**Kick-off: powered sit-to-stand walker**

We are a start-up, and rehabilitation clinics are waiting to try our first units. Their patients can walk with support but can't get up from a chair, and two staff lift them by hand. We need a walker that raises a seated person to standing and then goes with them while they push it. Nobody has asked for driven wheels.

**What it must do**
- Carry users up to 136 kg and from 1.52 to 1.83 m tall.
- Raise the body support by at least 450 mm within 30 s. It should follow a person getting up: at least 180 mm forward as it rises, then straight up at the end, tilting no more than 5°.
- Leave 400 mm clear across the hips.
- Stand fast while it lifts, also with a wheel on a 5 mm rug or sill. Floors are indoor and level.
- Hold the user if power fails, and let a helper lower them without it.
- Last 10,000 full-load lifts.

**Limits**
- Rolls straight through a doorway 850 mm clear; no longer than 1,000 mm at any point of the lift.
- 30 kg at most, so that two people can load it into a van.
- 24 V, up to 270 W while lifting a rated user; 15 lifts on a charge.
- 25 mm between a hand holding the support and parts moving past it (ISO 13854).
- Wiped down wet every day.

**Making it**

We expect 50 a year. Parts and labour should stay under $3,000 a unit, and there is no budget for moulds. The maker is a small metal fabrication shop. It can't heat-treat a whole frame, and its tumbler takes pieces up to 300 mm.

# The design

**1. What the lift asks for**

The full user weighs 136 × 9.81 = 1,334 N. A lap belt hung from both sides of a support bar puts 667 N on each anchor. The user may also lean with full weight on the front of the bar, so the bar is sized for that too. It can put up to 136 + 25 = 161 kg, user and walker, on the two castors, rated 2 × 80 = 160 kg, so they need a higher rating.

**2. A path that starts forward and ends upright**

- A straight telescopic column can't turn from forward to vertical.
- A parallel arm swings on an arc. To go 206 mm forward and 520 mm up, and finish vertical, the arc's radius is (520² + 206²) / (2 × 206) = 759 mm. Pivoted at the rear legs, such an arm would end about 500 mm ahead of the belt anchors, whose 667 N a side would twist its end with 330 N m. Pivoted further back, it would stand in the chair's place.
- A six-bar linkage on each side gives the path from pivots beside and ahead of the user. A driven rocker and a front rocker carry a main coupler. A short coupler keeps the bar's carrier upright, about 156 mm ahead of the anchors.

The belt anchors rise from about 796 to 1,316 mm. Nearly all the forward travel is done in the first 410 mm of rise.

**3. Two actuators, one a side**

The linkage multiplies the stroke most near 60 mm, where the anchor rises about 3.7 mm per millimetre. Each side then needs 667 × 3.7 ≈ 2,470 N. Friction and the links' weight add an estimated 200 N, so about 2,700 N is needed against 3,500 N rated.

One central actuator would need twice that and would stand where the user walks. Two bought, sealed, self-locking units of 203 mm stroke stand in the planes of the side frames. At 7.5 mm/s the lift takes 203 / 7.5 = 27 s.

They only push, so the bar comes down by weight and can't be driven down onto a knee. The current limit follows the linkage's leverage and stops the lift at 1.3 times the rated load.

**4. Hips inside, doorway outside**

Rockers, couplers and carrier lie in three layers, each 10 mm thick where it meets the next, with 8 mm gaps. The bar's 32 mm sleeves stand 25.5 mm inside the main coupler. Were that gap measured from the 25 mm bar itself, the sleeves would leave a hand only 22 mm, 3 mm too little. The bar's centre is therefore 48 + 25.5 + 16 = 89.5 mm inside the frame. With side frames 660 mm apart, 432 mm stays clear between the ends of the anchor bolts. The pivot screws' heads make the width 762 mm.

**5. A steel frame with aluminium links**

Leg, rail, post and top member form one welded ring, with an estimated 150 MPa at its welds. Welded 6061 would be too soft for that, and the shop can't restore it. The frame is therefore S355 tube.

- The rail is 26.9 × 3.2 mm and the post 25 × 3 mm. Both are drilled out towards their ends, where they bear less.
- The top member is a 22 × 20 × 3 mm box set outboard. The 20 mm actuator rod passes it with 4.5 mm to spare.

Rockers and couplers have no welds, so they can be aluminium. The carrier is welded to the bar's sleeve, so it is 20 mm thick there. The same plates in steel would weigh nearly three times as much and use up most of the room under the 30 kg limit. The main coupler has the most stressed throat, an estimated 190 MPa, so it is 7075 with milled edges. The other links are 6061. Backs are milled to 6 or 7 mm where the load is low.

**6. Pivots that stay square under an offset load**

Links side by side load their pins off-centre. Each pivot between two links has a 14 mm journal in a PTFE-lined bronze bush, and a 22 mm spacer clamped to the next link takes the tilt. At the frame, an 18 mm steel journal turns in two bushes at the ends of a 56 mm boss. The actuator's rod eye has a ball, so a tilting pin doesn't bend the rod.

**7. Brakes that need no hands**

Hand levers would ask for grip that these users may lack. Each 76 mm rear wheel instead stands on a sprung plunger beside a rubber-tipped leg. The spring gives about 1.5 N/mm × 35 mm = 53 N of preload, and the tip lands 5 mm later at about 61 N. The empty walker puts an estimated 40 N on each wheel, so it rolls.

A belted user puts far more there, so the tips land; their grip is unproven. The plunger's 11 mm travel leaves 6 mm for a rug or sill. The front runs on bought 127 mm swivel castors. All four legs adjust 50 mm up or down in 25 mm steps.

**8. Power, and getting down without it**

Two 12 V, 2.9 Ah lead blocks give 24 V. A lithium pack would be lighter but needs its own protection and charging electronics, so cost decides for lead. A primary lithium reserve works only while a helper holds the lowering key, which brings both actuators down together.

The handset has two hold-to-run keys and a stop key. Its cord is coiled, because the bar rises 520 mm. The actuators swing about 9°, so their leads hang in a free loop before they are tied to leg, rail and post.

**9. How each family is made at 50 a year**

- Frame: tube sawn, coped or bent, then TIG welded. Pivot seats are reamed in one jig afterwards, so weld distortion doesn't reach the linkage.
- Links: laser-cut plate, milled reliefs, reamed holes. Driven rocker, main coupler and carrier exceed the 300 mm tumbler, so a chamfer mill breaks their edges.
- Pins, spacers, axle bushes: turned.
- Support bar: two bent aluminium tubes joined by a coupling tube.
- Boxes and handset: PA12 printed from powder and painted. Six moulds at an assumed $4,000 each would add $480 to each of the first 50 units.
- Panel: routed polycarbonate.
- Bought: actuators, castors, wheels, belt, bushes, batteries, switches, connectors.

**10. Assembly and service**

1. Weld both side frames, join them by the cross members, ream and coat.
2. Press in bushes; fit snap buttons, legs and wheels.
3. Pin the actuators to the rails.
4. Build each linkage flat on a fixture, slide it into the frame, and fit two screws and a clip.
5. Slide in the bar, pin it and bolt on the belt.
6. Fit panel, battery box, control box, handset and leads.
7. Test load, end stops, force limit and lowering key.

The battery cover comes off alone, because all the pack's wiring stays in its tray. Each actuator's lead parts at a connector beside the rear leg.

**11. Check against the brief**

| Target | Verdict |
|---|---|
| 136 kg | Actuator force met by calculation; stronger castors needed; proof load to be tested |
| Users 1.52–1.83 m | To be tested; legs give 100 mm, the belt adjusts too |
| 450 mm in 30 s | Met: 520 mm in 27 s |
| 180 mm forward, then straight up, 5° tilt | Met: 206 mm, the last 110 mm of rise within about 12 mm of a vertical line, about 2° |
| 400 mm at the hips | Met as modelled, 432 mm; to be checked again with the covers on |
| 850 mm doorway | Met rolling straight: 762 mm. A castor turned fully out adds 57 mm on its side |
| 1,000 mm length | Met as modelled: about 890 mm, in mid-lift. To be checked again once castors and rear tips have moved |
| 30 kg | Met by estimate, between 20 and 25 kg; to be weighed |
| 24 V, 270 W | About 9 A × 24 V = 216 W at rated load; to be tested |
| 15 lifts a charge | To be tested; 2.9 Ah / (9 A × 27 s) is 43 on paper, fewer at this current |
| 25 mm for hands | Met on the bare bar, 29 mm. Not shown at its sleeves: 25.5 mm as drawn, from which weld distortion, paint and bending under load have yet to be taken; if under 25 mm is left, the bar must sit further in. Missed between links, 8 mm. The bar must sit further in by the thickness of any cover beside it |
| Stands fast while lifting, 5 mm sill | Missed: a heavy user can tip the walker forwards, and may pull it over backwards, until castors and rear tips stand further out, as told below. On a sill 11 − 5 − 5 = 1 mm of travel is spare; if the rubber's squash and wear use it up, the plunger needs more. Grip to be tested |
| Goes with a walking user | Not shown: a rear tip lands once the user adds about 61 − 40 = 21 N to its wheel. How hard patients lean must be asked of the clinics, and the springs chosen to suit |
| Holds and lowers without power | To be tested |
| 10,000 lifts | To be tested; the frame's welds, the main coupler's throat, the bushes and the actuators decide. The actuators' maker must state their life |
| Wet wiping | To be tested; the battery box's open vents may need a splash guard |
| $3,000 | Not costed. Stock tube, bought actuators, lead blocks and printed housings serve it |

Weak spots, all still open:
- The gaps between links are unguarded. They can crush fingers, so each linkage needs covers that move with it and keep hands out, also where the carrier meets the sleeve. These add weight and take some of the room at the hips, where (432 − 400) / 2 = 16 mm a side can be spared.
- There is no parking lock, so an empty walker can roll on a slope. The buyer must say whether one is needed.
- With the bar raised, its front is about 70 mm ahead of where the trailing castors touch the floor, and about 83 mm when it is still 54 mm below the top. A heavy user who leans there with full weight can tip the walker forwards. The castors must stand more than 83 mm further ahead; how much more, so that the rear tips keep their grip, has to be worked out. The rear springs must be checked again, and so must the front legs: castors turned forward would bend them on an arm of 85 + 83 = 168 mm. The model below has none of the three changes named in this section yet (covers, castors, rear tips with their wheels), and all three hold up its release.
- With the bar down, the belt hangs only 56 mm ahead of the rear legs, so a loaded walker tips back at an estimated 8 to 10°. It is for level floors only. Even there, a user who sinks back in the belt may pull it over, so the rear tips and wheels must stand further back; how far has to be worked out from that pull. With its castors turned forward the walker is 862 mm long, and 862 + 83 = 945 mm once they are moved, so less than 55 mm is left. If that is too little, the bar's front must be set back, which spares the castors as much of their move.
- The bushes at the main coupler's pivots are wearing parts; how often to change them has to be worked out.
- The control firmware still has to be written, apart from the force-limit table.

design.py (build123d, millimetres) builds the pieces and their assembly, and ends with product, the parts list, where each made piece names the folder of its shop programs. Its other words: bodies: what moves as one, the first standing still; joins: how the copies of a body hold; joints: a tree, each at 0 in the pose drawn; stops: copies that meet at the end of a range; loops: pins that close a linkage; rolls: how it runs on the floor; springs: their two ends; cables: drawn only; order: each copy with the way it comes from, and how far; show: about six seconds of the product at work; along: threaded on before the wire is fixed; carries: the load of its use; yearly: how many are made in a year; spec: the ratings, loads, sizes and flows of such a product; drives: what moves each axis; tools: tool points with their payload. Part 1 of 4:

FILE: design.py
"""Powered sit-to-stand walker: a tube frame on four wheels, two six-bar linkages, two linear actuators and a support bar with a belt."""

import functools
import math

from build123d import *


SIDES = (-1, 1)  # the user's right, then left; "inset" is measured inward from the middle plane of a side frame
LEAD_IN = 0.5
EDGE_BREAK = 0.3  # on the cut edges that a hand meets, by chamfer mill or tumbler, and left out of the solids
PITCH = {6: 1, 8: 1.25, 12: 1.75}

# Frame
TUBE_D, RAIL_D = 25, 26.9  # the rail is 3/4 inch pipe
# Leg, rail, post and top member are one welded ring, sized for fatigue: with the rated load, and the belt pulling inward, its welds' toes see about 150 MPa at most.
RAIL_WALL, POST_WALL, LEG_WALL, CROSS_WALL = 3.2, 3, 1.2, 1
# Rail and post are butted: full wall in the rail at the lug and in the post at the rail, and drilled out (diameter, depth) from both ends, where they bear less
RAIL_BORES, POST_BORES = ((23, 55), (22, 250)), ((22, 200), (21.5, 225))
WHEELBASE = 640
HALF_TRACK = 330
RAIL_Z = 450
CROSS_Z = (530, 705)
RIVET_NUT_D, RIVET_NUT_FLANGE, RIVET_NUT_L = 7, 1, 12
COPE_TIP, RAIL_COPE_TIP = 5, 2  # a coped end stops this far short of the axis that it meets
VENT_D = 3
LEG_SLOPE = 45
LEG_BEND_R = 100
REAR_LEG_FOOT, POST_FOOT = 165, 215
HEAD_D, HEAD_INSET = 28, (-39, 17)  # the cross boss at B and C, and where its ends lie
HEAD_SLEEVE_D, HEAD_SLEEVE_L, HEAD_PLUG_D, HEAD_PLUG_AT = 30, 42, 5, 27
HEAD_SLEEVE_WALL, HEAD_TUBE_END = 2.4, 18
TOP_H, TOP_INSET = 22, -24.5
TOP_W, TOP_WALL, TOP_CORNER, TOP_COPE_TIP = 20, 3, 4.5, 9  # the top member is a box section, narrow enough to clear the loaded rod and to leave its bosses a land for a 2.5 fillet all round
LUG_T, LUG_R, LUG_BASE, LUG_TOE, LUG_BLEND_AT = 6, 14, 80, 1.5, 37

# Legs and wheels
EXTENSION_D, EXTENSION_WALL = 28, 1.2
REAR_EXTENSION_Z, FRONT_EXTENSION_Z = (18, 340), (136, 320)
BUTTON_HOLE_D, BUTTON_PITCH, BUTTON_STRIP_W = 8, 25, 9
REAR_BUTTON_WAY, FRONT_BUTTON_WAY = 1, -1  # along x: one button and one row of holes, so that a foot locks only the right way round
REAR_BUTTON_Z, FRONT_BUTTON_Z = 190, 240
HEIGHT_STEPS = range(-2, 3)  # steps of height below and above the one in use
COLLAR_D, COLLAR_SKIRT, COLLAR_LIP, COLLAR_BORE, COLLAR_SEAT = 34, 14, 4, 25.5, 28.2
COLLAR_RELIEF, COLLAR_RELIEF_DEPTH = (29.2, 26.6), 11
BEAD_AT, BEAD_H, BEAD_GROOVE_W, BEAD_GROOVE_DEPTH = 9, 0.35, 3, 0.45  # a collar or cap snaps into a groove this far from its tube's end
CASTOR_D, CASTOR_W, CASTOR_HUB_D, CASTOR_TRAIL, CASTOR_LEAD = 127, 26, 104, 45, 40
CASTOR_HEAD_Z, CASTOR_SOCKET_D, CASTOR_SOCKET_H, CASTOR_ARM_D, CASTOR_ARM_H, CASTOR_WEB = 133, 35, 39, 26, 27, 20
CASTOR_SOCKET_BORE, CASTOR_STEM_HOLE = 28.2, 10.2
CASTOR_FILLET = 8
RIVET_Z, RIVET_HOLE = 145, 5.1
WHEEL_D, WHEEL_W, WHEEL_HUB_D, WHEEL_OUT, WHEEL_BORE = 76, 22, 42, 22, 10
TIP_Z, TIP_D, TIP_BORE, TIP_PAD_D, TIP_GAP = (12, 60), (38, 34), 27.2, 22, 5
BRAKE_BACK, BAND_D, BAND_Z, BARREL_D, BARREL_Z, BRAKE_WEB, BAND_SCREW_X = 35, 35, (75, 95), 22, (72, 157), 14, -21
BAND_PIN_D, BAND_PIN_Z = 4, sum(BAND_Z) / 2
PLUNGER_W, PLUNGER_Z, PLUNGER_TRAVEL, PLUNGER_THREAD = 12, (28, 98), 11, 14  # the tip still lands with the wheel on a 6 mm rug or sill
STEM_D, STEM_L, STEM_HEAD, STEM_THREAD = 8, 60, (13, 5.5), (6, 11)  # shoulder screw ISO 7379
STEM_BUSH, STEM_BUSH_L, STEM_CAP = (STEM_D + 0.06, 10, 15), 8, (16, 12)
# The wheel gives way at 53 N and the tip lands at 61 N; the empty walker puts 40 N on it.
SPRING_D, SPRING_WIRE, SPRING_COILS, SPRING_FITTED, SPRING_FREE = 12, 1.4, 21, 52, 87
STEM_SEAT_Z = PLUNGER_Z[1] + SPRING_FITTED  # from here up the bush's seat is reamed to H7
AXLE_COLLAR_D, AXLE_HOLE, AXLE_PLAY = 14, 6.2, 0.3

# Six-bar linkage: pivots on the frame (x, z), and distances between pivots
A, B, C = (160, 487), (WHEELBASE, 795), (350, 925)
CD, CE, DE, CK, K_ANGLE = 186, 288, 154, 128, -30
BF, DF, DG, FG, EH, GH = 248, 272, 220, 417, 201, 259
ROCKER_ANGLE = -64  # C to D, with the bar lowered
LINK_T, LINK_GAP = 10, 8
RELIEF_FILLET, RELIEF_LAND = 3, 22  # where a link bears little, its back is milled thinner, up to this far from a pivot
SHANK_T, CARRIER_FOOT_T = 6, 7
ROCKER_INSET = 20
COUPLER_INSET = ROCKER_INSET + LINK_T + LINK_GAP
CARRIER_INSET = COUPLER_INSET + LINK_T + LINK_GAP
FRONT_ROCKER_R, CARRIER_R, SADDLE_HALF, SADDLE_FOOT, SADDLE_GAP, SADDLE_GAP_H = 13.5, 17.5, 66, 32, 36, 4
SADDLE_T, SADDLE_STEP, SADDLE_FILLET = 20, 14, 3  # the carrier is twice as thick where its welds soften it
PIN_HEAD_D, PIN_HEAD_H, PIN_KEY, PIN_KEY_DEPTH, PIN_PILOT_DEPTH = 24, 4, 6.1, 4, 12
LINK_BUSH, FRAME_BUSH, BUSH_L, BUSH_FLANGE_T = (14, 16, 22), (18, 20, 26), 12, 1  # bore, seat and flange to ISO 3547
LUG_BUSH_D, THRUST_WASHER_T, SPACER_PLAY = 12, 1.5, 0.5
RUN_FIT, SLIP_FIT, END_PLAY, PIVOT_PLAY = 0.06, 0.04, 0.2, 0.5  # taken off the shaft
PRESS_FIT = 0.03  # keeps each pin with its link until its nut or screw is on
LINK_SHANK_D, FRAME_SHANK_D, FRAME_PIN_L, ROD_SHANK_D, ROD_SHANK_L, EYE_PIN_D = 10, 12, 36, 14, 7.5, 10
LINK_THREAD_D, LINK_THREAD_L, FRAME_THREAD_L, ROD_PIN_THREAD_D, RUN_OUT = 8, 13.5, 17, 12, 1.5
CLIP_GROOVE_D, CLIP_GROOVE_W, CLIP_T, CLIP_LAND = 8, 1.05, 1, 2  # DIN 6799
FRAME_WAIST_D, FRAME_LAND, FRAME_RAMP = 16, 13, 3  # a frame spacer is turned down between its two bushes
FOOT_PIN_HEAD, FRAME_WASHER_D, FRAME_WASHER_T = (16, 3), 23, 3

# Support bar and belt, measured from G
BAR_D, BAR_WALL, BAR_RISE, BAR_REAR, BAR_FRONT, BAR_BEND_R, BAR_GAP = 25, 2, 61, -175, 288, 70, 30
SLEEVE_D, SLEEVE_WALL, SLEEVE_L, BAR_PIN_X, BAR_PIN_D = 32, 3.2, 174, -76, 8
FINGER_GAP = 25.5  # between the bar's sleeves and the main coupler, which sweeps past the user's hand: 25 at least to ISO 13854
BAR_INSET = COUPLER_INSET + LINK_T + FINGER_GAP + SLEEVE_D / 2
BAR_HALF = HALF_TRACK - BAR_INSET
BAR_PIN_L, BAR_PLUG_D, BAR_PLUG_L = 28, 20.7, 30
COUPLING_D, COUPLING_WALL, COUPLING_L, COUPLING_HOLES, BAR_PLUG_H = 30, 2.2, 230, (50, 75, 100), 3
ANCHOR_X, ANCHOR_T, ANCHOR_HOLE, WEBBING_W = -156, 3, 8.5, 46

# Actuator, in its own frame: x from the foot pin along the rod, z toward the motor
STROKE, OVERTRAVEL = 203, 2
USER_KG, OVERLOAD = 136, 1.3  # the heaviest user, and the share of that at which the lift stops
RATED_LOAD = round(9.81 * USER_KG)  # N in the belt
LINKAGE_DRAG = (230, 100)  # N of thrust that the pivots' friction and the links' own weight take under that load, with the bar down and up
BOX_X, BOX_Y, BOX_Z = (21, 99), (-51, 22), (-28, 123)
NECK_END, NOSE_END, NOSE_D, SEAM_W, SEAM_DEPTH = 238, 246, 40, 0.8, 0.6
HOUSING_SCREWS, HOUSING_SCREW_Y = ((29, 115), (84, 114), (29, -20), (112, -20.5), (170, 21), (226, -19.5), (226, 19.5)), 12
GROMMET_AT, GROMMET_BOSS, GROMMET_H = (-14, 94), (22, 3), 9
RIDGE_X, RIDGE_Z, RIDGE_H = (99, 104), (8, 36), 3  # along the root of the neck
NECK_PIT_AT, NECK_PIT = (227, 17), (4, 6)
OUTER_TUBE_D, OUTER_TUBE_WALL, OUTER_TUBE_X, CAP_H = 30, 2, (84, 336), 5
ROD_D, ROD_WALL, NUT_X = 20, 1.5, (90, 104)
EYE_FLAT_LENGTH, EYE_SHOULDER, EYE_TIP = 13, 18, 12
EYE_FLATS, EYE_BALL_D, EYE_BALL_W, EYE_BALL_CHAMFER, EYE_LINER = 7, 16, 9, 0.3, 0.1  # the ball is the inner ring of a GE 10 to ISO 12240-1
CLEVIS_D, CLEVIS_FLATS, CLEVIS_SLOT, CLEVIS_X, CLEVIS_SLOT_END = 24, 20, 6.8, (-11, 30), 17

# Panel and electrics; a box has x across the walker, y up and z out of the panel
PANEL_T, PANEL_HALF, PANEL_Z, PANEL_CORNER, PANEL_SCREW_Y, PANEL_HOLE_D = 3, 280, (400, 718), 12, 240, 6
PANEL_TIE_Y, TIE_W, TIE_T = 265, 4.8, 1.2
ACCESS_HOLE_D = 10  # lets a driver at the screws of the pack's cover
PANEL_WINDOWS = ((455, 270, 64), (627, 210, 104))  # behind the two boxes: middle, width and height
PANEL_FRONT = WHEELBASE + TUBE_D / 2 + RIVET_NUT_FLANGE + PANEL_T
PACK, PACK_Z, PACK_BEVEL = (350, 115, 72), 472, 12
PACK_GROOVE_Y, PACK_VENT_Z = (38, 46), 23
PACK_WALL, PACK_SEAM, PACK_MOUNTS, PACK_SCREWS = 2.2, 56, (150, 30), (167, 40)
CELL, CELL_X, CELL_FLOOR, CELL_PLAY, CELL_TAB_Z = (99, 79, 56), (-86, 58), 6, 0.5, 44
RESERVE, RESERVE_X = (35, 70, 36), sum(CELL_X) / 2
NEST_WALL, NEST_TOP, SHELF_PITCH, CELL_STRAP_W, CELL_STRAP_T = 2, 17, 60, 16, 1.2
STOP_AT, LOWERING_AT, FUSE_AT, JACK_AT = (17, 37), (-17, 37), (0, 14), (-22, 13)  # on the left end of the pack
TERMINAL, TERMINAL_X, TERMINAL_Z, TERMINAL_SCREW_Y, TERMINAL_EAR = (20, 30, 14), -154, 9, 19, 3
LINK_GLAND_X, CORD_SOCKET_X, GLAND_Z = -148, 124, 42
CONTROL, CONTROL_Z, CONTROL_CORNER = (290, 150, 30), 612, 10
CONTROL_WALL, CONTROL_SEAM, CONTROL_MOUNTS = 2, 10, (120, 52)
COVER_SCREWS, COVER_SCREW_PITCH, COVER_SCREW_INSIDE, COVER_PILOT = (5, 2), 60, 4.5, (2.3, 9)  # so many along a long and a short side
GASKET_D, GASKET_AT, GASKET_GROOVE, GASKET_RIM = 2, 2.25, (2.5, 1.5), 4  # its cord, how far inside the box's edge it lies, its groove
GASKET_DETOUR = (12, 6, 4.5)  # it passes inside each screw: how far before it turns in, on what radius, and its radius round the screw
RECESS_X, RECESS_Y, RECESS = range(55, 116, 12), -50, (20, 6, 0.8)  # a row of six: three gauge lamps, the buzzer's port and two blanks
LENS_D, LENS_HOLE, PORT_D = 3, 3.3, 5  # each light pipe is bonded in, which seals it
WINDOW_OFF, SEAL_SQUEEZE = 1.5, 0.6  # a plug's window lies so far above its middle, for its latch, and squeezes its hood so much
BOARD, BOARD_T, BOARD_Z = (200, 110), 1.6, 8
BOARD_HOLES = ((-93, -48), (-45, -48), (5, -48), (93, -48), (-93, 48), (93, 48))
SOCKET_X, SOCKET_Y, SOCKET_H, PLUG_H = (-70, -20, 30), -44, 12.8, 22  # battery, right actuator, left actuator
SOCKET_COLUMNS, SOCKET_PITCH = (5, 4, 4), 4.2  # the battery's plug goes into no other socket
HANDSET_L, HANDSET_W, HANDSET_T, HANDSET_TILT, HANDSET_HOOK_Y = 150, (42, 56), (15, 10), 37, 33
HANDSET_CORNER, HANDSET_ROUND, HANDSET_TAPER, HANDSET_TAPER_Y = (10, 5), 4, 4, 15  # its back falls away from here down, by so many degrees
SCALLOP_Y, SCALLOP_R, SCALLOP_DEPTH = (2, -18, -38), 16, 2.5
HANDSET_WALL, HANDSET_BOARD, HANDSET_SCREWS, HANDSET_PROP_Y = 2, (36, 116), (13, 52), -2
KEY_Y, KEY_D, STOP_KEY_Y, STOP_KEY_D, LAMP_Y, HANDSET_SOCKET_Y = (10, -14), 14, 36, 20, -30, -40
HOOK_T, HOOK_WRAP = 2.8, 225
LEAD_D, CORD_D, COIL_D, COIL_PITCH, COUPLER_L, BOOT_L = 6, 4, 18, 7.5, 78, 28


# ---------------------------------------------------------------- geometry

def polar(length, angle, start=(0, 0)):
    return (start[0] + length * math.cos(math.radians(angle)), start[1] + length * math.sin(math.radians(angle)))


def heading(p, q):
    return math.degrees(math.atan2(q[1] - p[1], q[0] - p[0]))


def meet(p, from_p, q, from_q, side):
    """The point at these distances from p and q, left (1) or right (-1) of the line p to q."""
    d = math.dist(p, q)
    return polar(from_p, heading(p, q) + side * math.degrees(math.acos((from_p**2 + d**2 - from_q**2) / (2 * from_p * d))), p)


def pivots(rocker_angle):
    d, k = polar(CD, rocker_angle, C), polar(CK, rocker_angle + K_ANGLE, C)
    e, f = meet(C, CE, d, DE, -1), meet(d, DF, B, BF, 1)
    g = meet(d, DG, f, FG, 1)
    return d, e, f, g, meet(g, GH, e, EH, -1), k


D, E, F, G, H, K = pivots(ROCKER_ANGLE)
ACTUATOR_L = math.dist(A, K)


def anchor_height(stroke):
    *_, g, h, _ = pivots(heading(C, meet(A, ACTUATOR_L + stroke, C, CK, -1)) - K_ANGLE)
    return polar(ANCHOR_X, heading(h, g) - 90, polar(BAR_RISE, heading(h, g), g))[1]


def force_limit(stroke):
    """The thrust at which an actuator is stopped. It follows the linkage's leverage and drag: 1420 N with the bar down, 3470 N at 60 mm and 1630 N at the top."""
    leverage, (down, up) = anchor_height(stroke + 0.5) - anchor_height(stroke - 0.5), LINKAGE_DRAG
    return OVERLOAD * (RATED_LOAD / 2 * leverage + down + (up - down) * stroke / STROKE)


LEG_KNEE_Z = C[1] - C[0] * math.tan(math.radians(90 - LEG_SLOPE))
LEG_TANGENT = LEG_BEND_R * math.tan(math.radians(LEG_SLOPE / 2))
LEG_TOP, POST_TOP = polar(-HEAD_TUBE_END, 90 - LEG_SLOPE, C), B[1] - HEAD_TUBE_END
HEAD_L, POST_FOOT_WALL = HEAD_INSET[1] - HEAD_INSET[0], (TUBE_D - POST_BORES[0][0]) / 2
ROCKER_E, ROCKER_K = meet((0, 0), CE, (CD, 0), DE, -1), polar(CK, K_ANGLE)
COUPLER_D = meet((0, 0), DG, (FG, 0), DF, -1)

# Reamed holes of the plates (x, y, diameter)
BUSH_D, FRAME_BUSH_D = LINK_BUSH[1], FRAME_BUSH[1]
ROCKER_HOLES = [(0, 0, FRAME_SHANK_D), (CD, 0, BUSH_D), (*ROCKER_E, BUSH_D), (*ROCKER_K, ROD_SHANK_D)]
COUPLER_HOLES = [(0, 0, BUSH_D), (*COUPLER_D, LINK_SHANK_D), (FG, 0, LINK_SHANK_D)]
FRONT_ROCKER_HOLES = [(0, 0, FRAME_SHANK_D), (BF, 0, BUSH_D)]
SHORT_COUPLER_HOLES = [(0, 0, LINK_SHANK_D), (EH, 0, BUSH_D)]
CARRIER_HOLES = [(0, 0, LINK_SHANK_D), (0, -GH, LINK_SHANK_D)]
LUG_HOLES = [(0, 0, LUG_BUSH_D)]

# Reliefs, milled right across a link (from, to, half their width, the thickness left)
ROCKER_ARM, COUPLER_WEB = heading((CD, 0), ROCKER_E), heading((0, 0), COUPLER_D)
ROCKER_RELIEF = (polar(DE / 3, ROCKER_ARM, (CD, 0)), polar(-RELIEF_LAND, ROCKER_ARM, ROCKER_E), 25, SHANK_T)
COUPLER_RELIEF = (polar(1.5 * RELIEF_LAND, COUPLER_WEB), polar(0.7 * DG, COUPLER_WEB), 35, SHANK_T)
FRONT_ROCKER_RELIEF = ((RELIEF_LAND, 0), (BF - RELIEF_LAND, 0), 15, SHANK_T)
SHORT_COUPLER_RELIEF = ((RELIEF_LAND, 0), (EH - 2 * RELIEF_LAND, 0), 30, SHANK_T)
CARRIER_RELIEF = ((0, -GH / 3), (0, RELIEF_LAND - GH), 20, CARRIER_FOOT_T)

LOW = (Align.CENTER, Align.CENTER, Align.MIN)
HIGH = (Align.CENTER, Align.CENTER, Align.MAX)


def at(point, z_dir, x_dir=None):
    return Location(Plane(origin=point, z_dir=z_dir, x_dir=x_dir))


def outline(arcs):
    """A sketch bounded counter-clockwise by arcs (x, y, radius) and their tangents; a negative radius is hollow, none is a corner."""
    normals = [heading(a, b) - math.degrees(math.acos((a[2] - b[2]) / math.dist(a[:2], b[:2]))) for a, b in zip(arcs, arcs[1:] + arcs[:1])]
    with BuildSketch() as sketch:
        with BuildLine():
            for i, arc in enumerate(arcs):
                enter, leave, following = normals[i - 1], normals[i], arcs[(i + 1) % len(arcs)]
                if arc[2]:
                    turn = (leave - enter) % 360 - (360 if arc[2] < 0 else 0)
                    ThreePointArc(*(polar(arc[2], enter + turn * k / 2, arc) for k in range(3)))
                Line(polar(arc[2], leave, arc), polar(following[2], leave, following))
        make_face()
    return sketch.sketch


def half_section(points):
    """The sketch (radius, z) of a turned shape."""
    with BuildSketch(Plane.XZ) as sketch:
        with BuildLine():
            Polyline(*points, close=True)
        make_face()
    return sketch.sketch


def turned(points):
    with BuildPart() as part:
        revolve(half_section(points), Axis.Z)
    return part.part


def block(x, y, z):
    with BuildPart() as part:
        with Locations((sum(x) / 2, sum(y) / 2, sum(z) / 2)):
            Box(abs(x[1] - x[0]), abs(y[1] - y[0]), abs(z[1] - z[0]))
    return part.part


def rod(d, start, end):
    way = Vector(end) - Vector(start)
    return Solid.make_cylinder(d / 2, way.length, Plane(origin=start, z_dir=way))


def drill_point(d):
    return d / 2 / math.tan(math.radians(59))


def drilled(d, depth):
    """The room of a blind hole, from z = 0 down, with the drill's point."""
    return turned([(0, 0), (d / 2, 0), (d / 2, -depth), (0, -depth - drill_point(d))])


def tap_drill(d):
    return round(d - PITCH[d] + 0.01, 1)


def tapped(d, length):
    """The room of a blind tapped hole, drilled three pitches deeper than its thread."""
    core, depth = tap_drill(d), length + 3 * PITCH[d]
    return turned([(0, 0), (d / 2, 0), (d / 2, -length), (core / 2, -length), (core / 2, -depth), (0, -depth - drill_point(core))])


def reamed(d, length):
    """The room of a through hole from z = 0 up, with a lead-in at each end."""
    r, c = d / 2, LEAD_IN
    return turned([(0, 0), (r + c, 0), (r, c), (r, length - c), (r + c, length), (0, length)])


def hexagon(flats, z0, z1):
    with BuildPart() as part:
        with BuildSketch(Plane.XY.offset(z0)):
            RegularPolygon(flats / 2, 6, major_radius=False)
        extrude(amount=z1 - z0)
    return part.part


def tube(d, wall, z0, z1):
    with BuildPart() as part:
        with BuildSketch(Plane.XY.offset(z0)):
            Circle(d / 2)
            Circle(d / 2 - wall, mode=Mode.SUBTRACT)
        extrude(amount=z1 - z0)
    return part.part


def cross_hole(d, point, way, reach=TUBE_D):
    return rod(d, Vector(point) - Vector(way) * reach, Vector(point) + Vector(way) * reach)


def button_hole(z, way):
    """Through one wall of an upright tube."""
    return rod(BUTTON_HOLE_D, (0, 0, z), (way * TUBE_D, 0, z))


def relief(start, end, half, left, face=0):
    """The room of a relief in a link's face, which lies at z = 0 or at z = LINK_T."""
    along, inward = polar(1, heading(start, end)), -1 if face else 1
    with BuildPart() as part:
        with BuildSketch(Plane(origin=(*start, face + inward * (LINK_T - left)), x_dir=(*along, 0), z_dir=(inward * along[1], -inward * along[0], 0))):
            RectangleRounded(math.dist(start, end), LINK_T, RELIEF_FILLET, align=(Align.MIN, Align.MAX))
        extrude(amount=half, both=True)
    return part.part


def plate(arcs, thickness, holes, thinned=None):
    with BuildPart() as part:
        extrude(outline(arcs), thickness, dir=(0, 0, 1))
        if thinned:
            add(relief(*thinned), mode=Mode.SUBTRACT)
        for x, y, d in holes:
            with Locations((x, y)):
                add(reamed(d, thickness), mode=Mode.SUBTRACT)
    return part.part


# ---------------------------------------------------------------- frame

def coped(span, wall, d=TUBE_D, tip=COPE_TIP):
    """A tube along x that fits between two others, which stand along z a span apart."""
    with BuildPart() as part:
        with BuildSketch(Plane.YZ):
            Circle(d / 2)
            Circle(d / 2 - wall, mode=Mode.SUBTRACT)
        extrude(amount=span / 2 - tip, both=True)
        with GridLocations(span, 0, 2, 1):
            Hole(TUBE_D / 2)
    return part.part


def make_rear_leg():
    with BuildPart() as part:
        with BuildLine(Plane.XZ) as path:
            FilletPolyline((0, REAR_LEG_FOOT), (0, LEG_KNEE_Z), LEG_TOP, radius=LEG_BEND_R)
        with BuildSketch(Plane.XY.offset(REAR_LEG_FOOT)):
            Circle(TUBE_D / 2)
            Circle(TUBE_D / 2 - LEG_WALL, mode=Mode.SUBTRACT)
        sweep(path=path.wire())
        add(button_hole(REAR_BUTTON_Z, REAR_BUTTON_WAY), mode=Mode.SUBTRACT)
    return part.part


def make_front_post():
    with BuildPart() as part:
        add(tube(TUBE_D, POST_WALL, POST_FOOT, POST_TOP))
        for end, out, bore in zip((POST_FOOT, POST_TOP), SIDES, POST_BORES):
            add(at((0, 0, end), (0, 0, out)) * drilled(*bore), mode=Mode.SUBTRACT)
        add(button_hole(FRONT_BUTTON_Z, FRONT_BUTTON_WAY), mode=Mode.SUBTRACT)
    return part.part


def make_side_rail():
    with BuildPart() as part:
        add(coped(WHEELBASE, RAIL_WALL, RAIL_D, RAIL_COPE_TIP))
        for out, bore in zip(SIDES, RAIL_BORES):
            add(at((out * (WHEELBASE / 2 - RAIL_COPE_TIP), 0, 0), (out, 0, 0)) * drilled(*bore), mode=Mode.SUBTRACT)
        add(rod(VENT_D, (0, 0, 0), (0, 0, -TUBE_D)), mode=Mode.SUBTRACT)  # weld vent
    return part.part


def make_cross_member():
    with BuildPart() as part:
        add(coped(2 * HALF_TRACK, CROSS_WALL))
        for side in SIDES:
            add(rod(RIVET_NUT_D, (side * PANEL_SCREW_Y, 0, 0), (side * PANEL_SCREW_Y, -TUBE_D, 0)), mode=Mode.SUBTRACT)
    return part.part


def make_upright():
    with BuildPart() as part:
        add(coped(CROSS_Z[1] - CROSS_Z[0], CROSS_WALL))
        add(rod(VENT_D, (0, 0, 0), (0, TUBE_D, 0)), mode=Mode.SUBTRACT)  # weld vent
    return part.part


def make_pivot_head():
    """The cross boss that carries pivot B or C, in a bush at each end."""
    with BuildPart() as part:
        Cylinder(HEAD_D / 2, HEAD_L, align=LOW)
        chamfer(part.edges().filter_by(GeomType.CIRCLE), LEAD_IN)
        add(reamed(FRAME_BUSH_D, HEAD_L), mode=Mode.SUBTRACT)
    return part.part


def make_head_sleeve():
    """Along x, coped to the boss, which stands along z. It is welded round its mouth, and through its holes, to the tube in it."""
    with BuildPart() as part:
        with BuildSketch(Plane.YZ.offset(-HEAD_SLEEVE_L)):
            Circle(HEAD_SLEEVE_D / 2)
            Circle(HEAD_SLEEVE_D / 2 - HEAD_SLEEVE_WALL, mode=Mode.SUBTRACT)
        extrude(amount=HEAD_SLEEVE_L - COPE_TIP)
        Hole(HEAD_D / 2)
        with Locations((-HEAD_PLUG_AT, 0)):
            Hole(HEAD_PLUG_D / 2)
    return part.part


def make_actuator_lug():
    """Its flanks run out in a radius, so that the weld ends at a low toe."""
    foot = RAIL_Z + RAIL_D / 2 - A[1]
    half = [(LUG_BASE / 2, foot, 0), (LUG_BASE / 2, foot + LUG_TOE, 0), (LUG_BLEND_AT, foot + LUG_TOE + LUG_R, -LUG_R)]
    return plate([*half, (0, 0, LUG_R), *((-x, y, r) for x, y, r in reversed(half))], LUG_T, LUG_HOLES)


def make_top_member():
    """Along x from C to B, coped at each end to its boss."""
    span = math.dist(B, C)
    with BuildPart() as part:
        with BuildSketch(Plane.YZ.offset(TOP_COPE_TIP)):
            RectangleRounded(TOP_H, TOP_W, TOP_CORNER)
            RectangleRounded(TOP_H - 2 * TOP_WALL, TOP_W - 2 * TOP_WALL, TOP_CORNER - TOP_WALL, mode=Mode.SUBTRACT)
        extrude(amount=span - 2 * TOP_COPE_TIP)
        with Locations((0, 0), (span, 0)):
            Hole(HEAD_D / 2)
        add(rod(VENT_D, (span / 4, 0, 0), (span / 4, -TOP_H, 0)), mode=Mode.SUBTRACT)  # weld vent, where the moment is least
    return part.part


# ---------------------------------------------------------------- legs and wheels

def extension(ends, button_z, button_way, pin_z, pin_d):
    with BuildPart() as part:
        add(tube(EXTENSION_D, EXTENSION_WALL, *ends))
        add(tube(EXTENSION_D + 2, BEAD_GROOVE_DEPTH + 1, ends[1] - BEAD_AT - BEAD_GROOVE_W, ends[1] - BEAD_AT), mode=Mode.SUBTRACT)
        for step in HEIGHT_STEPS:
            add(button_hole(button_z + step * BUTTON_PITCH, button_way), mode=Mode.SUBTRACT)
        add(cross_hole(pin_d, (0, 0, pin_z), (0, 1, 0)), mode=Mode.SUBTRACT)
    return part.part


def make_rear_extension():
    return extension(REAR_EXTENSION_Z, REAR_BUTTON_Z, REAR_BUTTON_WAY, BAND_PIN_Z, BAND_PIN_D)


def make_front_extension():
    return extension(FRONT_EXTENSION_Z, FRONT_BUTTON_Z, FRONT_BUTTON_WAY, RIVET_Z, RIVET_HOLE)


BEAD_FACE = -BEAD_AT - 0.3


def bead(seat, crest):
    """The outline (radius, z) of a snap bead, from its ramp up to its square face; the tube ends at z = 0."""
    return [(seat, -BEAD_AT - BEAD_GROOVE_W), (crest, BEAD_FACE - 1.2), (crest, BEAD_FACE), (seat, BEAD_FACE)]


def collar_blank():
    r, seat, bore, c = COLLAR_D / 2, COLLAR_SEAT / 2, COLLAR_BORE / 2, LEAD_IN
    return turned([(seat + c, -COLLAR_SKIRT), (r - c, -COLLAR_SKIRT), (r, c - COLLAR_SKIRT), (r, COLLAR_LIP - 2), (r - 2, COLLAR_LIP), (bore + c, COLLAR_LIP), (bore, COLLAR_LIP - c),
                   (bore, 0), (seat, 0), *reversed(bead(seat, EXTENSION_D / 2 - BEAD_H)), (seat, c - COLLAR_SKIRT)])


def make_leg_collar():
    """Snaps over the mouth of an extension; its lip steadies the leg. A relief leaves two short beads, so that the skirt springs oval under a hand's push."""
    with BuildPart() as part:
        add(collar_blank())
        with BuildSketch(Plane.XY.offset(-COLLAR_SKIRT)):
            SlotOverall(*COLLAR_RELIEF, rotation=90)
        extrude(amount=COLLAR_RELIEF_DEPTH, mode=Mode.SUBTRACT)
    return part.part


def make_snap_button(wall, ways):
    leg, r = math.sqrt((TUBE_D / 2 - wall)**2 - (BUTTON_STRIP_W / 2)**2), BUTTON_HOLE_D / 2 - 0.05
    half = [(leg, -6), (leg, 8), (2, 45)], [(1.6, 44.5), (leg - 0.5, 8), (leg - 0.5, -6)]
    with BuildPart() as part:
        with BuildSketch(Plane.XZ):
            Polygon(*half[0], *((-x, z) for x, z in reversed(half[1] + half[0])), *half[1], align=None)
        extrude(amount=BUTTON_STRIP_W / 2, both=True)
        for side in ways:
            add(at((0, 0, 0), (side, 0, 0)) * turned([(0, leg - 0.2), (r, leg - 0.2), (r, 15), (r - 1, 16.4), (0, 17)]))
    return part.part


def make_castor_head():
    """A socket for the front extension, with an arm that sets the swivel ahead of it."""
    with BuildPart() as part:
        with BuildSketch() as plan:
            Circle(CASTOR_SOCKET_D / 2)
            Rectangle(CASTOR_LEAD, CASTOR_WEB, align=(Align.MIN, Align.CENTER))
            with Locations((CASTOR_LEAD, 0)):
                Circle(CASTOR_ARM_D / 2)
            fillet([v for v in plan.vertices() if abs(abs(v.Y) - CASTOR_WEB / 2) < 0.01], CASTOR_FILLET)
        extrude(amount=CASTOR_ARM_H)
        Cylinder(CASTOR_SOCKET_D / 2, CASTOR_SOCKET_H, align=LOW)
        r, floor = CASTOR_SOCKET_BORE / 2, FRONT_EXTENSION_Z[0] - CASTOR_HEAD_Z
        revolve(half_section([(0, floor), (r, floor), (r, CASTOR_SOCKET_H - LEAD_IN), (r + LEAD_IN, CASTOR_SOCKET_H), (0, CASTOR_SOCKET_H)]), Axis.Z, mode=Mode.SUBTRACT)
        with Locations((CASTOR_LEAD, 0)):
            add(reamed(CASTOR_STEM_HOLE, CASTOR_ARM_H), mode=Mode.SUBTRACT)
        add(cross_hole(RIVET_HOLE, (0, 0, RIVET_Z - CASTOR_HEAD_Z), (0, 1, 0)), mode=Mode.SUBTRACT)
    return part.part


def make_castor_stem():
    return turned([(0, -11), (8, -11), (8, -8.8), (5, -8.8), (5, -4.5), (13, -4.5), (13, -2), (10, 0), (5, 0), (5, 36), (4.4, 36.6), (0, 36.6)])


def make_castor_fork():
    axle, top, half = (-CASTOR_TRAIL, CASTOR_D / 2 - CASTOR_HEAD_Z), -4.6, CASTOR_W / 2 + 2
    with BuildPart() as part:
        with BuildSketch(Plane.XZ):
            Polygon((-14, top), (axle[0] - 20, axle[1] - 8), (axle[0] + 9, axle[1] - 8), (15, top), align=None)
        extrude(amount=half + 3, both=True)
        fillet(part.edges().filter_by(Axis.X).group_by(Axis.Z)[-1], 3.5)
        add(block((-CASTOR_D, CASTOR_D), (-half, half), (-CASTOR_D, top - 4.1)), mode=Mode.SUBTRACT)
        Hole(5.05)
        add(cross_hole(8, (axle[0], 0, axle[1]), (0, 1, 0)), mode=Mode.SUBTRACT)
    return part.part


def make_castor_axle():
    """A rivet with a domed head on each side of the fork, and a spacer on each side of the wheel."""
    hub, inner, outer = CASTOR_W / 2 + 0.2, CASTOR_W / 2 + 2, CASTOR_W / 2 + 5
    half = [(4, hub), (6, hub), (6, inner), (4, inner), (4, outer), (6, outer), (4, outer + 2), (0, outer + 3)]
    return turned(half + [(r, -z) for r, z in reversed(half)])


def wheel_hub(d, width, bore):
    half = [(bore / 2, width / 2), (bore / 2 + 4, width / 2), (bore / 2 + 6, width / 2 - 4), (d / 2 - 4, width / 2 - 4), (d / 2 - 2, width / 2 - 1), (d / 2, width / 2 - 1)]
    return turned(half + [(r, -z) for r, z in reversed(half)])


def tyre(d, width, hub_d):
    with BuildPart() as part:
        add(tube(d, (d - hub_d) / 2, -width / 2, width / 2))
        fillet(part.edges().filter_by(GeomType.CIRCLE).sort_by(SortBy.RADIUS)[-2:], 0.38 * width)
    return part.part


def make_brake_housing():
    """Clamped and pinned on the rear extension. It guides the sprung wheel at both ends of its barrel, over twice as far apart as the wheel stands out."""
    with BuildPart() as part:
        with BuildSketch(Plane.XY.offset(BAND_Z[0])):
            Circle(BAND_D / 2)
            Rectangle(BRAKE_BACK, BRAKE_WEB, align=(Align.MAX, Align.CENTER))
            Circle(EXTENSION_D / 2, mode=Mode.SUBTRACT)
        extrude(amount=BAND_Z[1] - BAND_Z[0])
        r = BARREL_D / 2
        with Locations((-BRAKE_BACK, 0)):
            add(turned([(0, BARREL_Z[0]), (r - 1, BARREL_Z[0]), (r, BARREL_Z[0] + 1), (r, BARREL_Z[1] - 3), (r - 2.5, BARREL_Z[1]), (0, BARREL_Z[1])]))
            way = PLUNGER_W / 2 + 0.3
            add(block((-way, way), (-way, way), (0, PLUNGER_Z[1] + PLUNGER_TRAVEL)), mode=Mode.SUBTRACT)
            add(rod(SPRING_D + 1.2, (0, 0, PLUNGER_Z[1] + PLUNGER_TRAVEL), (0, 0, STEM_SEAT_Z)), mode=Mode.SUBTRACT)
            add(rod(STEM_BUSH[1], (0, 0, STEM_SEAT_Z), (0, 0, BARREL_Z[1])), mode=Mode.SUBTRACT)
        slit_end = BAND_SCREW_X - 4
        add(block((slit_end, 0), (1, 2.5), BAND_Z), mode=Mode.SUBTRACT)
        add(block((slit_end, slit_end + 1), (1, BARREL_D), (BARREL_Z[0], BAND_Z[1] + 1)), mode=Mode.SUBTRACT)
        z = BAND_PIN_Z
        add(cross_hole(BAND_PIN_D + 0.4, (0, 0, z), (0, 1, 0)), mode=Mode.SUBTRACT)
        add(rod(3.2, (BAND_SCREW_X, 2, z), (BAND_SCREW_X, BRAKE_WEB, z)), mode=Mode.SUBTRACT)
        add(rod(2.3, (BAND_SCREW_X, 2, z), (BAND_SCREW_X, -BRAKE_WEB, z)), mode=Mode.SUBTRACT)
        add(rod(6, (BAND_SCREW_X, BRAKE_WEB / 2, z), (BAND_SCREW_X, BAND_D, z)), mode=Mode.SUBTRACT)
    return part.part


def make_brake_plunger():
    with BuildPart() as part:
        add(block((-PLUNGER_W / 2, PLUNGER_W / 2), (-PLUNGER_W / 2, PLUNGER_W / 2), PLUNGER_Z))
        with Locations((0, 0, PLUNGER_Z[1])):
            add(tapped(STEM_THREAD[0], PLUNGER_THREAD), mode=Mode.SUBTRACT)
        add(cross_hole(AXLE_HOLE, (0, 0, WHEEL_D / 2), (0, 1, 0)), mode=Mode.SUBTRACT)
    return part.part


def make_brake_spring():
    return tube(SPRING_D, SPRING_WIRE, 0, SPRING_FITTED)


def make_plunger_screw():
    """Its ground shoulder is the plunger's stem, and its head the stop; the head's face is z = 0."""
    (d, h), (thread_d, thread_l) = STEM_HEAD, STEM_THREAD
    with BuildPart() as part:
        revolve(half_section([(0, h), (d / 2 - LEAD_IN, h), (d / 2, h - LEAD_IN), (d / 2, 0), (STEM_D / 2, 0), (STEM_D / 2, -STEM_L), *((r, z - STEM_L) for r, z in shank(thread_d, thread_l))]), Axis.Z)
        add(hexagon(4, h - 3.3, h), mode=Mode.SUBTRACT)
    return part.part


def make_plunger_cap():
    (d, h), (seat, floor) = STEM_CAP, STEM_HEAD
    return turned([(0, h), (d / 2 - 3, h), (d / 2, h - 3), (d / 2, LEAD_IN), (seat / 2, LEAD_IN), (seat / 2, floor), (0, floor)])


AXLE_SHOULDER = WHEEL_OUT - PLUNGER_W / 2
AXLE_L = AXLE_SHOULDER + WHEEL_W + 2 * AXLE_PLAY


def make_axle_bush():
    r, collar, bore, c = (WHEEL_BORE - 0.1) / 2, AXLE_COLLAR_D / 2, AXLE_HOLE / 2, LEAD_IN
    return turned([(bore, 0), (collar - c, 0), (collar, c), (collar, AXLE_SHOULDER), (r, AXLE_SHOULDER), (r, AXLE_L - c), (r - c, AXLE_L), (bore, AXLE_L)])


def make_leg_tip():
    r, seat, pad = TIP_D[0] / 2, TIP_BORE / 2, TIP_PAD_D / 2
    return turned([(0, TIP_GAP), (pad - 1, TIP_GAP), (pad, TIP_GAP + 1), (pad + 1, TIP_Z[0]), (r - 2, TIP_Z[0]), (r, TIP_Z[0] + 2),
                   (TIP_D[1] / 2, TIP_Z[1] - 2), (seat + 1, TIP_Z[1]), (seat, TIP_Z[1]), (seat, REAR_EXTENSION_Z[0]), (0, REAR_EXTENSION_Z[0])])


# ---------------------------------------------------------------- linkage

# Outlines of the links, as arcs (x, y, radius)
ROCKER_ARCS = [(0, 0, 16), (72, -43, -15), (*ROCKER_K, 14), (143, -48, -12), (190, -50, -8), (*ROCKER_E, 13), (275, -10, -60), (CD, 0, 25)]
COUPLER_ARCS = [(0, 0, 19), (*COUPLER_D, 31), (302, -192, -100), (FG, 0, 13), (200, 23, -110)]
FRONT_ROCKER_ARCS = [(x, y, FRONT_ROCKER_R) for x, y, _ in FRONT_ROCKER_HOLES]
SHORT_COUPLER_ARCS = [(0, 0, 13), (168, -6, -10), (EH, 0, 14), (176, 19, 11)]


def make_driven_rocker():
    return plate(ROCKER_ARCS, LINK_T, ROCKER_HOLES, ROCKER_RELIEF)


def make_main_coupler():
    return plate(COUPLER_ARCS, LINK_T, COUPLER_HOLES, COUPLER_RELIEF)


def make_front_rocker():
    return plate(FRONT_ROCKER_ARCS, LINK_T, FRONT_ROCKER_HOLES, FRONT_ROCKER_RELIEF)


def make_short_coupler():
    return plate(SHORT_COUPLER_ARCS, LINK_T, SHORT_COUPLER_HOLES, SHORT_COUPLER_RELIEF)


def carrier_blank():
    """An upright with a saddle. The sleeve lies against the saddle's inner edge, between two pairs of welds."""
    top, corner, root = BAR_RISE - math.sqrt((SLEEVE_D / 2)**2 - (BAR_INSET - CARRIER_INSET - SADDLE_T)**2), 6, 10
    half = [(CARRIER_R + root, SADDLE_FOOT - root, -root), (SADDLE_HALF - corner, SADDLE_FOOT + corner, corner), (SADDLE_HALF, top, 0),
            (SADDLE_GAP / 2 + SADDLE_GAP_H, top, 0), (SADDLE_GAP / 2, top - SADDLE_GAP_H, 0)]
    return plate([(0, -GH, CARRIER_R), *half, *((-x, y, r) for x, y, r in reversed(half))], SADDLE_T, ())


def make_carrier():
    with BuildPart() as part:
        add(carrier_blank())
        with BuildSketch(Plane.YZ):
            with Locations((SADDLE_STEP, LINK_T)):
                RectangleRounded(2 * GH, 2 * SADDLE_T, SADDLE_FILLET, align=(Align.MAX, Align.MIN))
        extrude(amount=SADDLE_HALF, both=True, mode=Mode.SUBTRACT)
        add(relief(*CARRIER_RELIEF, face=LINK_T), mode=Mode.SUBTRACT)
        for x, y, d in CARRIER_HOLES:
            with Locations((x, y)):
                add(reamed(d, LINK_T), mode=Mode.SUBTRACT)
    return part.part


def capped_pin(shank):
    """A pivot pin with a flat socket head above z = 0; shank: its outline (radius, z) from the head to the tip."""
    r = PIN_HEAD_D / 2
    with BuildPart() as part:
        revolve(half_section([(0, PIN_HEAD_H), (r - 1.5, PIN_HEAD_H), (r, PIN_HEAD_H - 1.5), (r, 0), *shank, (0, shank[-1][1])]), Axis.Z)
        with Locations((0, 0, PIN_HEAD_H)):
            add(drilled(PIN_KEY - 0.1, PIN_PILOT_DEPTH), mode=Mode.SUBTRACT)
            add(hexagon(PIN_KEY, -PIN_KEY_DEPTH, 0), mode=Mode.SUBTRACT)
    return part.part


# A link pin's shoulder clamps a spacer on the inner link, so that the spacer's face, not the hole, takes the pin's moment.
LINK_SPACER_L = LINK_GAP - THRUST_WASHER_T
LINK_JOURNAL, LINK_SHANK_L = PIVOT_PLAY + BUSH_FLANGE_T + LINK_T + THRUST_WASHER_T, LINK_SPACER_L + LINK_T - 1
LINK_PIN_L = LINK_JOURNAL + LINK_SHANK_L + LINK_THREAD_L
# At B and C a screw draws the frame pin into the frame spacer, which so is clamped on the rocker and turns with it in the head's two bushes: 50 N m of tilt make about 10 MPa there.
FRAME_COLLAR_T, FRAME_JOURNAL = ROCKER_INSET - HEAD_INSET[1] - BUSH_FLANGE_T - END_PLAY, HEAD_L + 2 * (BUSH_FLANGE_T + END_PLAY)
FRAME_SPACER_L = FRAME_COLLAR_T + FRAME_JOURNAL
ROD_PIN_SHOULDER = ROCKER_INSET + LINK_T - EYE_BALL_W / 2 - END_PLAY
ROD_PIN_CLIP = ROD_PIN_SHOULDER + EYE_BALL_W + 2 * END_PLAY
FOOT_PIN_CLIP = CLEVIS_FLATS + END_PLAY


def clip_end(z):
    """The grooved tip of a pin that runs in an actuator's eye; the clip's face lies at z."""
    r, groove, end = (EYE_PIN_D - RUN_FIT) / 2, z - CLIP_GROOVE_W, z - CLIP_T - CLIP_LAND
    return [(r, z), (CLIP_GROOVE_D / 2, z), (CLIP_GROOVE_D / 2, groove), (r, groove), (r, end + LEAD_IN), (r - LEAD_IN, end)]


def make_link_pin():
    journal, r, thread_r, step = (LINK_BUSH[0] - RUN_FIT) / 2, (LINK_SHANK_D - SLIP_FIT) / 2, LINK_THREAD_D / 2, -LINK_JOURNAL - LINK_SHANK_L
    return capped_pin([(journal, 0), (journal, -LINK_JOURNAL), (r, -LINK_JOURNAL), (r, step + LEAD_IN), (r - LEAD_IN, step), (thread_r, step), (thread_r, 1 - LINK_PIN_L), (thread_r - 1, -LINK_PIN_L)])


def make_frame_pin():
    seat, r = (FRAME_SHANK_D + PRESS_FIT) / 2, (FRAME_SHANK_D - SLIP_FIT) / 2
    with BuildPart() as part:
        add(capped_pin([(seat, 0), (seat, 2 - LINK_T), (r, 1 - LINK_T), (r, LEAD_IN - FRAME_PIN_L), (r - LEAD_IN, -FRAME_PIN_L)]))
        add(at((0, 0, -FRAME_PIN_L), (0, 0, -1)) * tapped(8, FRAME_THREAD_L), mode=Mode.SUBTRACT)
    return part.part


def make_rod_pin():
    r, thread_r, c = (ROD_SHANK_D - SLIP_FIT) / 2, ROD_PIN_THREAD_D / 2, LEAD_IN
    return capped_pin([(r, 0), (r, c - ROD_SHANK_L), (r - c, -ROD_SHANK_L), (thread_r, -ROD_SHANK_L), (thread_r, c - ROD_PIN_SHOULDER), (thread_r - c, -ROD_PIN_SHOULDER),
                       ((EYE_PIN_D - RUN_FIT) / 2, -ROD_PIN_SHOULDER), *clip_end(-ROD_PIN_CLIP)])


def make_foot_pin():
    r, h, tip = FOOT_PIN_HEAD[0] / 2, FOOT_PIN_HEAD[1], clip_end(-FOOT_PIN_CLIP)
    return turned([(0, h), (r - 1, h), (r, h - 1), (r, 0), (tip[0][0], 0), *tip, (0, tip[-1][1])])


def spacer(d, bore, length):
    with BuildPart() as part:
        Cylinder(d / 2, length, align=LOW)
        add(reamed(bore, length), mode=Mode.SUBTRACT)
    return part.part


LINK_SPACER = (LINK_BUSH[2], LINK_SHANK_D - SLIP_FIT - PRESS_FIT, LINK_SPACER_L)
THRUST_WASHER_BORE = BUSH_D + SPACER_PLAY


def make_link_spacer():
    return spacer(*LINK_SPACER)


def frame_waist():
    """Its outline (radius, z), from the collar's end."""
    journal, waist, near, far = (FRAME_BUSH[0] - RUN_FIT) / 2, FRAME_WAIST_D / 2, FRAME_COLLAR_T + FRAME_LAND, FRAME_SPACER_L - FRAME_LAND
    return [(journal, near), (waist, near + FRAME_RAMP), (waist, far - FRAME_RAMP), (journal, far)]

def make_frame_spacer():
    collar, journal, c = FRAME_BUSH[2] / 2, (FRAME_BUSH[0] - RUN_FIT) / 2, LEAD_IN
    with BuildPart() as part:
        revolve(half_section([(0, 0), (collar, 0), (collar, FRAME_COLLAR_T), (journal, FRAME_COLLAR_T), *frame_waist(), (journal, FRAME_SPACER_L - c), (journal - c, FRAME_SPACER_L), (0, FRAME_SPACER_L)]), Axis.Z)
        add(reamed(FRAME_SHANK_D, FRAME_SPACER_L), mode=Mode.SUBTRACT)
    return part.part


def make_thrust_washer():
    return tube(LINK_BUSH[2], (LINK_BUSH[2] - THRUST_WASHER_BORE) / 2, 0, THRUST_WASHER_T)


def make_flanged_bush(bore, d, flange, length=BUSH_L):
    end = BUSH_FLANGE_T - length
    return turned([(bore / 2, BUSH_FLANGE_T), (flange / 2, BUSH_FLANGE_T), (flange / 2, 0), (d / 2, 0), (d / 2, end + LEAD_IN), (d / 2 - 0.3, end), (bore / 2, end)])


# ---------------------------------------------------------------- support bar and belt

def make_bar_sleeve():
    """Along z, with x inward."""
    with BuildPart() as part:
        add(tube(SLEEVE_D, SLEEVE_WALL, -SLEEVE_L / 2, SLEEVE_L / 2))
        add(rod(BAR_PIN_D, (0, 0, BAR_PIN_X), (SLEEVE_D, 0, BAR_PIN_X)), mode=Mode.SUBTRACT)
    return part.part


BAR_BUTTON_AT = (BAR_FRONT, BAR_HALF - COUPLING_HOLES[-1], 0)


def make_bar_half():
    """The arm lies along x, and the front turns inward along y. Its holes lie level, in the neutral plane, and none is at the sleeve's front mouth."""
    with BuildPart() as part:
        with BuildLine() as path:
            FilletPolyline((BAR_REAR, 0), (BAR_FRONT, 0), (BAR_FRONT, BAR_HALF - BAR_GAP), radius=BAR_BEND_R)
        with BuildSketch(Plane.YZ.offset(BAR_REAR)):
            Circle(BAR_D / 2)
            Circle(BAR_D / 2 - BAR_WALL, mode=Mode.SUBTRACT)
        sweep(path=path.wire())
        add(cross_hole(ANCHOR_HOLE, (ANCHOR_X, 0, 0), (0, 1, 0)), mode=Mode.SUBTRACT)
        add(cross_hole(BAR_PIN_D, (BAR_PIN_X, 0, 0), (0, 1, 0)), mode=Mode.SUBTRACT)
        add(cross_hole(BUTTON_HOLE_D, BAR_BUTTON_AT, (1, 0, 0)), mode=Mode.SUBTRACT)
    return part.part


def make_bar_coupling():
    """The buttons stand in the outer holes, which suit this frame's width."""
    with BuildPart() as part:
        add(tube(COUPLING_D, COUPLING_WALL, -COUPLING_L / 2, COUPLING_L / 2))
        for z in (side * hole for side in SIDES for hole in COUPLING_HOLES):
            add(cross_hole(BUTTON_HOLE_D, (0, 0, z), (1, 0, 0)), mode=Mode.SUBTRACT)
    return part.part


def bar_plug_blank():
    r, core = BAR_D / 2, BAR_PLUG_D / 2
    return turned([(0, BAR_PLUG_H), (r - 2, BAR_PLUG_H), (r, BAR_PLUG_H - 2), (r, 0), (core, 0), (core, 1 - BAR_PLUG_L), (core - 1, -BAR_PLUG_L), (0, -BAR_PLUG_L)])


def make_bar_plug():
    """Closes the bar's end, and keeps the anchor bolt from crushing it."""
    with BuildPart() as part:
        add(bar_plug_blank())
        add(cross_hole(ANCHOR_HOLE, (0, 0, BAR_REAR - ANCHOR_X), (1, 0, 0)), mode=Mode.SUBTRACT)
    return part.part


# A belt half has its origin on the anchor bolt, at the bar's outer side; y points inward on the right, outward on the left.

@functools.cache
def make_belt_anchor():
    with BuildPart() as part:
        with BuildSketch(Plane.XZ):
            add(outline([(0, 0, 12), (-14, -30, 6), (14, -30, 6)]))
            Circle(ANCHOR_HOLE / 2, mode=Mode.SUBTRACT)
            with Locations((0, -21)):
                SlotOverall(26, 8, mode=Mode.SUBTRACT)
        extrude(amount=ANCHOR_T / 2, both=True)
    return part.part


@functools.cache
def make_belt_adjuster():
    with BuildPart() as part:
        Box(WEBBING_W + 12, 14, 10)
        fillet(part.edges().filter_by(Axis.X), 3.5)
        Box(WEBBING_W + 0.4, 3.4, 10, mode=Mode.SUBTRACT)
    return part.part


def ribbon(points, width, thickness=3, radius=6):
    """Webbing that runs through points (y, z), with its width along x."""
    with BuildPart() as part:
        with BuildLine(Plane.YZ) as path:
            FilletPolyline(*points, radius=radius) if len(points) > 2 else Line(*points)
        with BuildSketch(Plane(origin=path.wire() @ 0, z_dir=path.wire() % 0, x_dir=(1, 0, 0))):
            Rectangle(width, thickness)
        sweep(path=path.wire())
    return part.part


def belt_loop():
    """The gathered, stitched end that passes through the anchor's slot."""
    half = WEBBING_W / 2
    with BuildPart() as part:
        with BuildSketch(Plane.XZ):
            Polygon((-9, -21), (-half, -42), (-half, -72), (half, -72), (half, -42), (9, -21), align=None)
        extrude(amount=3.5, both=True)
        add(make_belt_anchor(), mode=Mode.SUBTRACT)
    return part.part


BUCKLE_AT, TONGUE_AT = (0, 4, -290), (78, -40, -102)
RIGHT_ADJUSTER_Z, LEFT_ADJUSTER_Z = -124, -100


def make_buckle_strap():
    with BuildPart() as part:
        add(belt_loop())
        add(ribbon([(0, -70), (0, -160), (BUCKLE_AT[1], -210), (BUCKLE_AT[1], BUCKLE_AT[2] + 35)], WEBBING_W))
        add(ribbon([(0, -104), (-10, -112), (-11, -118)], WEBBING_W + 2, radius=4))
        with BuildSketch(Plane.YZ.offset(-2)):  # the spare length, folded up beside the buckle
            add(outline([(1, -190, 2), (-14, -262, 5), (-15, -292, 5), (-8.2, -292, 2), (-8, -250, 1.9), (2, -236, 2)]))
        extrude(amount=WEBBING_W / 2 + 3, both=True)
    return part.part


def make_belt_buckle():
    with BuildPart() as part:
        Box(50, 20, 70)
        fillet(part.edges().filter_by(Axis.Y), 8)
        chamfer(part.faces().filter_by(Axis.Y).edges(), 2)
        add(block((-13, 13), (-1.6, 1.6), (-35, -10)), mode=Mode.SUBTRACT)
        add(block((-14, 14), (8.5, 10), (-20, 10)), mode=Mode.SUBTRACT)
    return part.part


def make_tongue_strap():
    bar, (x, y, z) = -ANCHOR_T / 2 - BAR_D / 2, TONGUE_AT
    with BuildPart() as part:
        add(belt_loop())
        add(ribbon([(0, -70), (0, -113), (y, -113), (y, 10), (bar - 6, 24), (bar + 4, 14)], WEBBING_W - 8, radius=5))
        add(at((0, bar, 0), (1, 0, 0)) * tube(BAR_D + 12, 6, 16, 62))
        with BuildSketch(Plane.XZ.offset(-y)):
            Polygon((0, -8), (0, -34), (x - 11, z + 6), (x + 11, z + 6), (14, -8), align=None)
        extrude(amount=2.5, both=True)
        add(rod(BAR_D + 0.8, (-30, bar, 0), (70, bar, 0)), mode=Mode.SUBTRACT)
        add(Pos(*TONGUE_AT) * make_belt_tongue(), mode=Mode.SUBTRACT)
    return part.part


@functools.cache
def make_belt_tongue():
    with BuildPart() as part:
        with BuildSketch(Plane.XZ):
            add(outline([(-10, 10, 4), (-10, -6, 4), (-2, -26, 5), (2, -26, 5), (10, -6, 4), (10, 10, 4)]))
            with Locations((0, -20)):
                Rectangle(7, 9, mode=Mode.SUBTRACT)
        extrude(amount=1.5, both=True)
    return part.part


# ---------------------------------------------------------------- actuator: a sealed unit for care beds and hoists, of which the outside and the stops are drawn

# Each body of the housing is a block with rounded edges, less slanted faces: (a point, the outward normal)
BOX_ROUND, NECK_ROUND = 4, 8
BOX_FACES = (((0, BOX_Y[0], 25), (0, -5, -2)),  # falls away where the motor ends
             ((BOX_X[1], 0, 27), (10, 0, -3)),  # the shoulder slopes the same way
             ((82, BOX_Y[0], 60), (1, -1, 0)),  # bevel along the motor
             ((82, BOX_Y[0], 23), (10, -10, -6)),  # and along the slope
             ((BOX_X[1], 0, 113), (1, 0, 2)))  # top corner
NECK_BLOCK = ((60, NECK_END), (-21.6, 21.6), (-27.6, 40))
NECK_FACES = (((107, 0, 30), (1, 0, 28)), ((107, 0, -27.6), (1, 0, -80)))
ROOT_BLOCK = ((80, 130), (-21, 21), (0, 45))
ROOT_FACES = (((107, 0, 30), (1, 0, 1)),)


def faceted(extent, faces, radius, depth):
    with BuildPart() as part:
        add(block(*((low + radius, high - radius) for low, high in extent)))
        for point, normal in faces:
            split(bisect_by=Plane(origin=point, z_dir=normal).offset(-radius), keep=Keep.BOTTOM)
        offset(amount=radius - depth)
    return part.part


def housing_body(depth):
    """The skin of the actuator, or what lies so deep inside it."""
    with BuildPart() as part:
        add(faceted((BOX_X, BOX_Y, BOX_Z), BOX_FACES, BOX_ROUND, depth))
        add(faceted(NECK_BLOCK, NECK_FACES, NECK_ROUND, depth))
        add(faceted(ROOT_BLOCK, ROOT_FACES, NECK_ROUND, depth))
    return part.part


GROMMET_SEAT = at((BOX_X[1] + GROMMET_BOSS[1], *GROMMET_AT), (1, 0, 0))
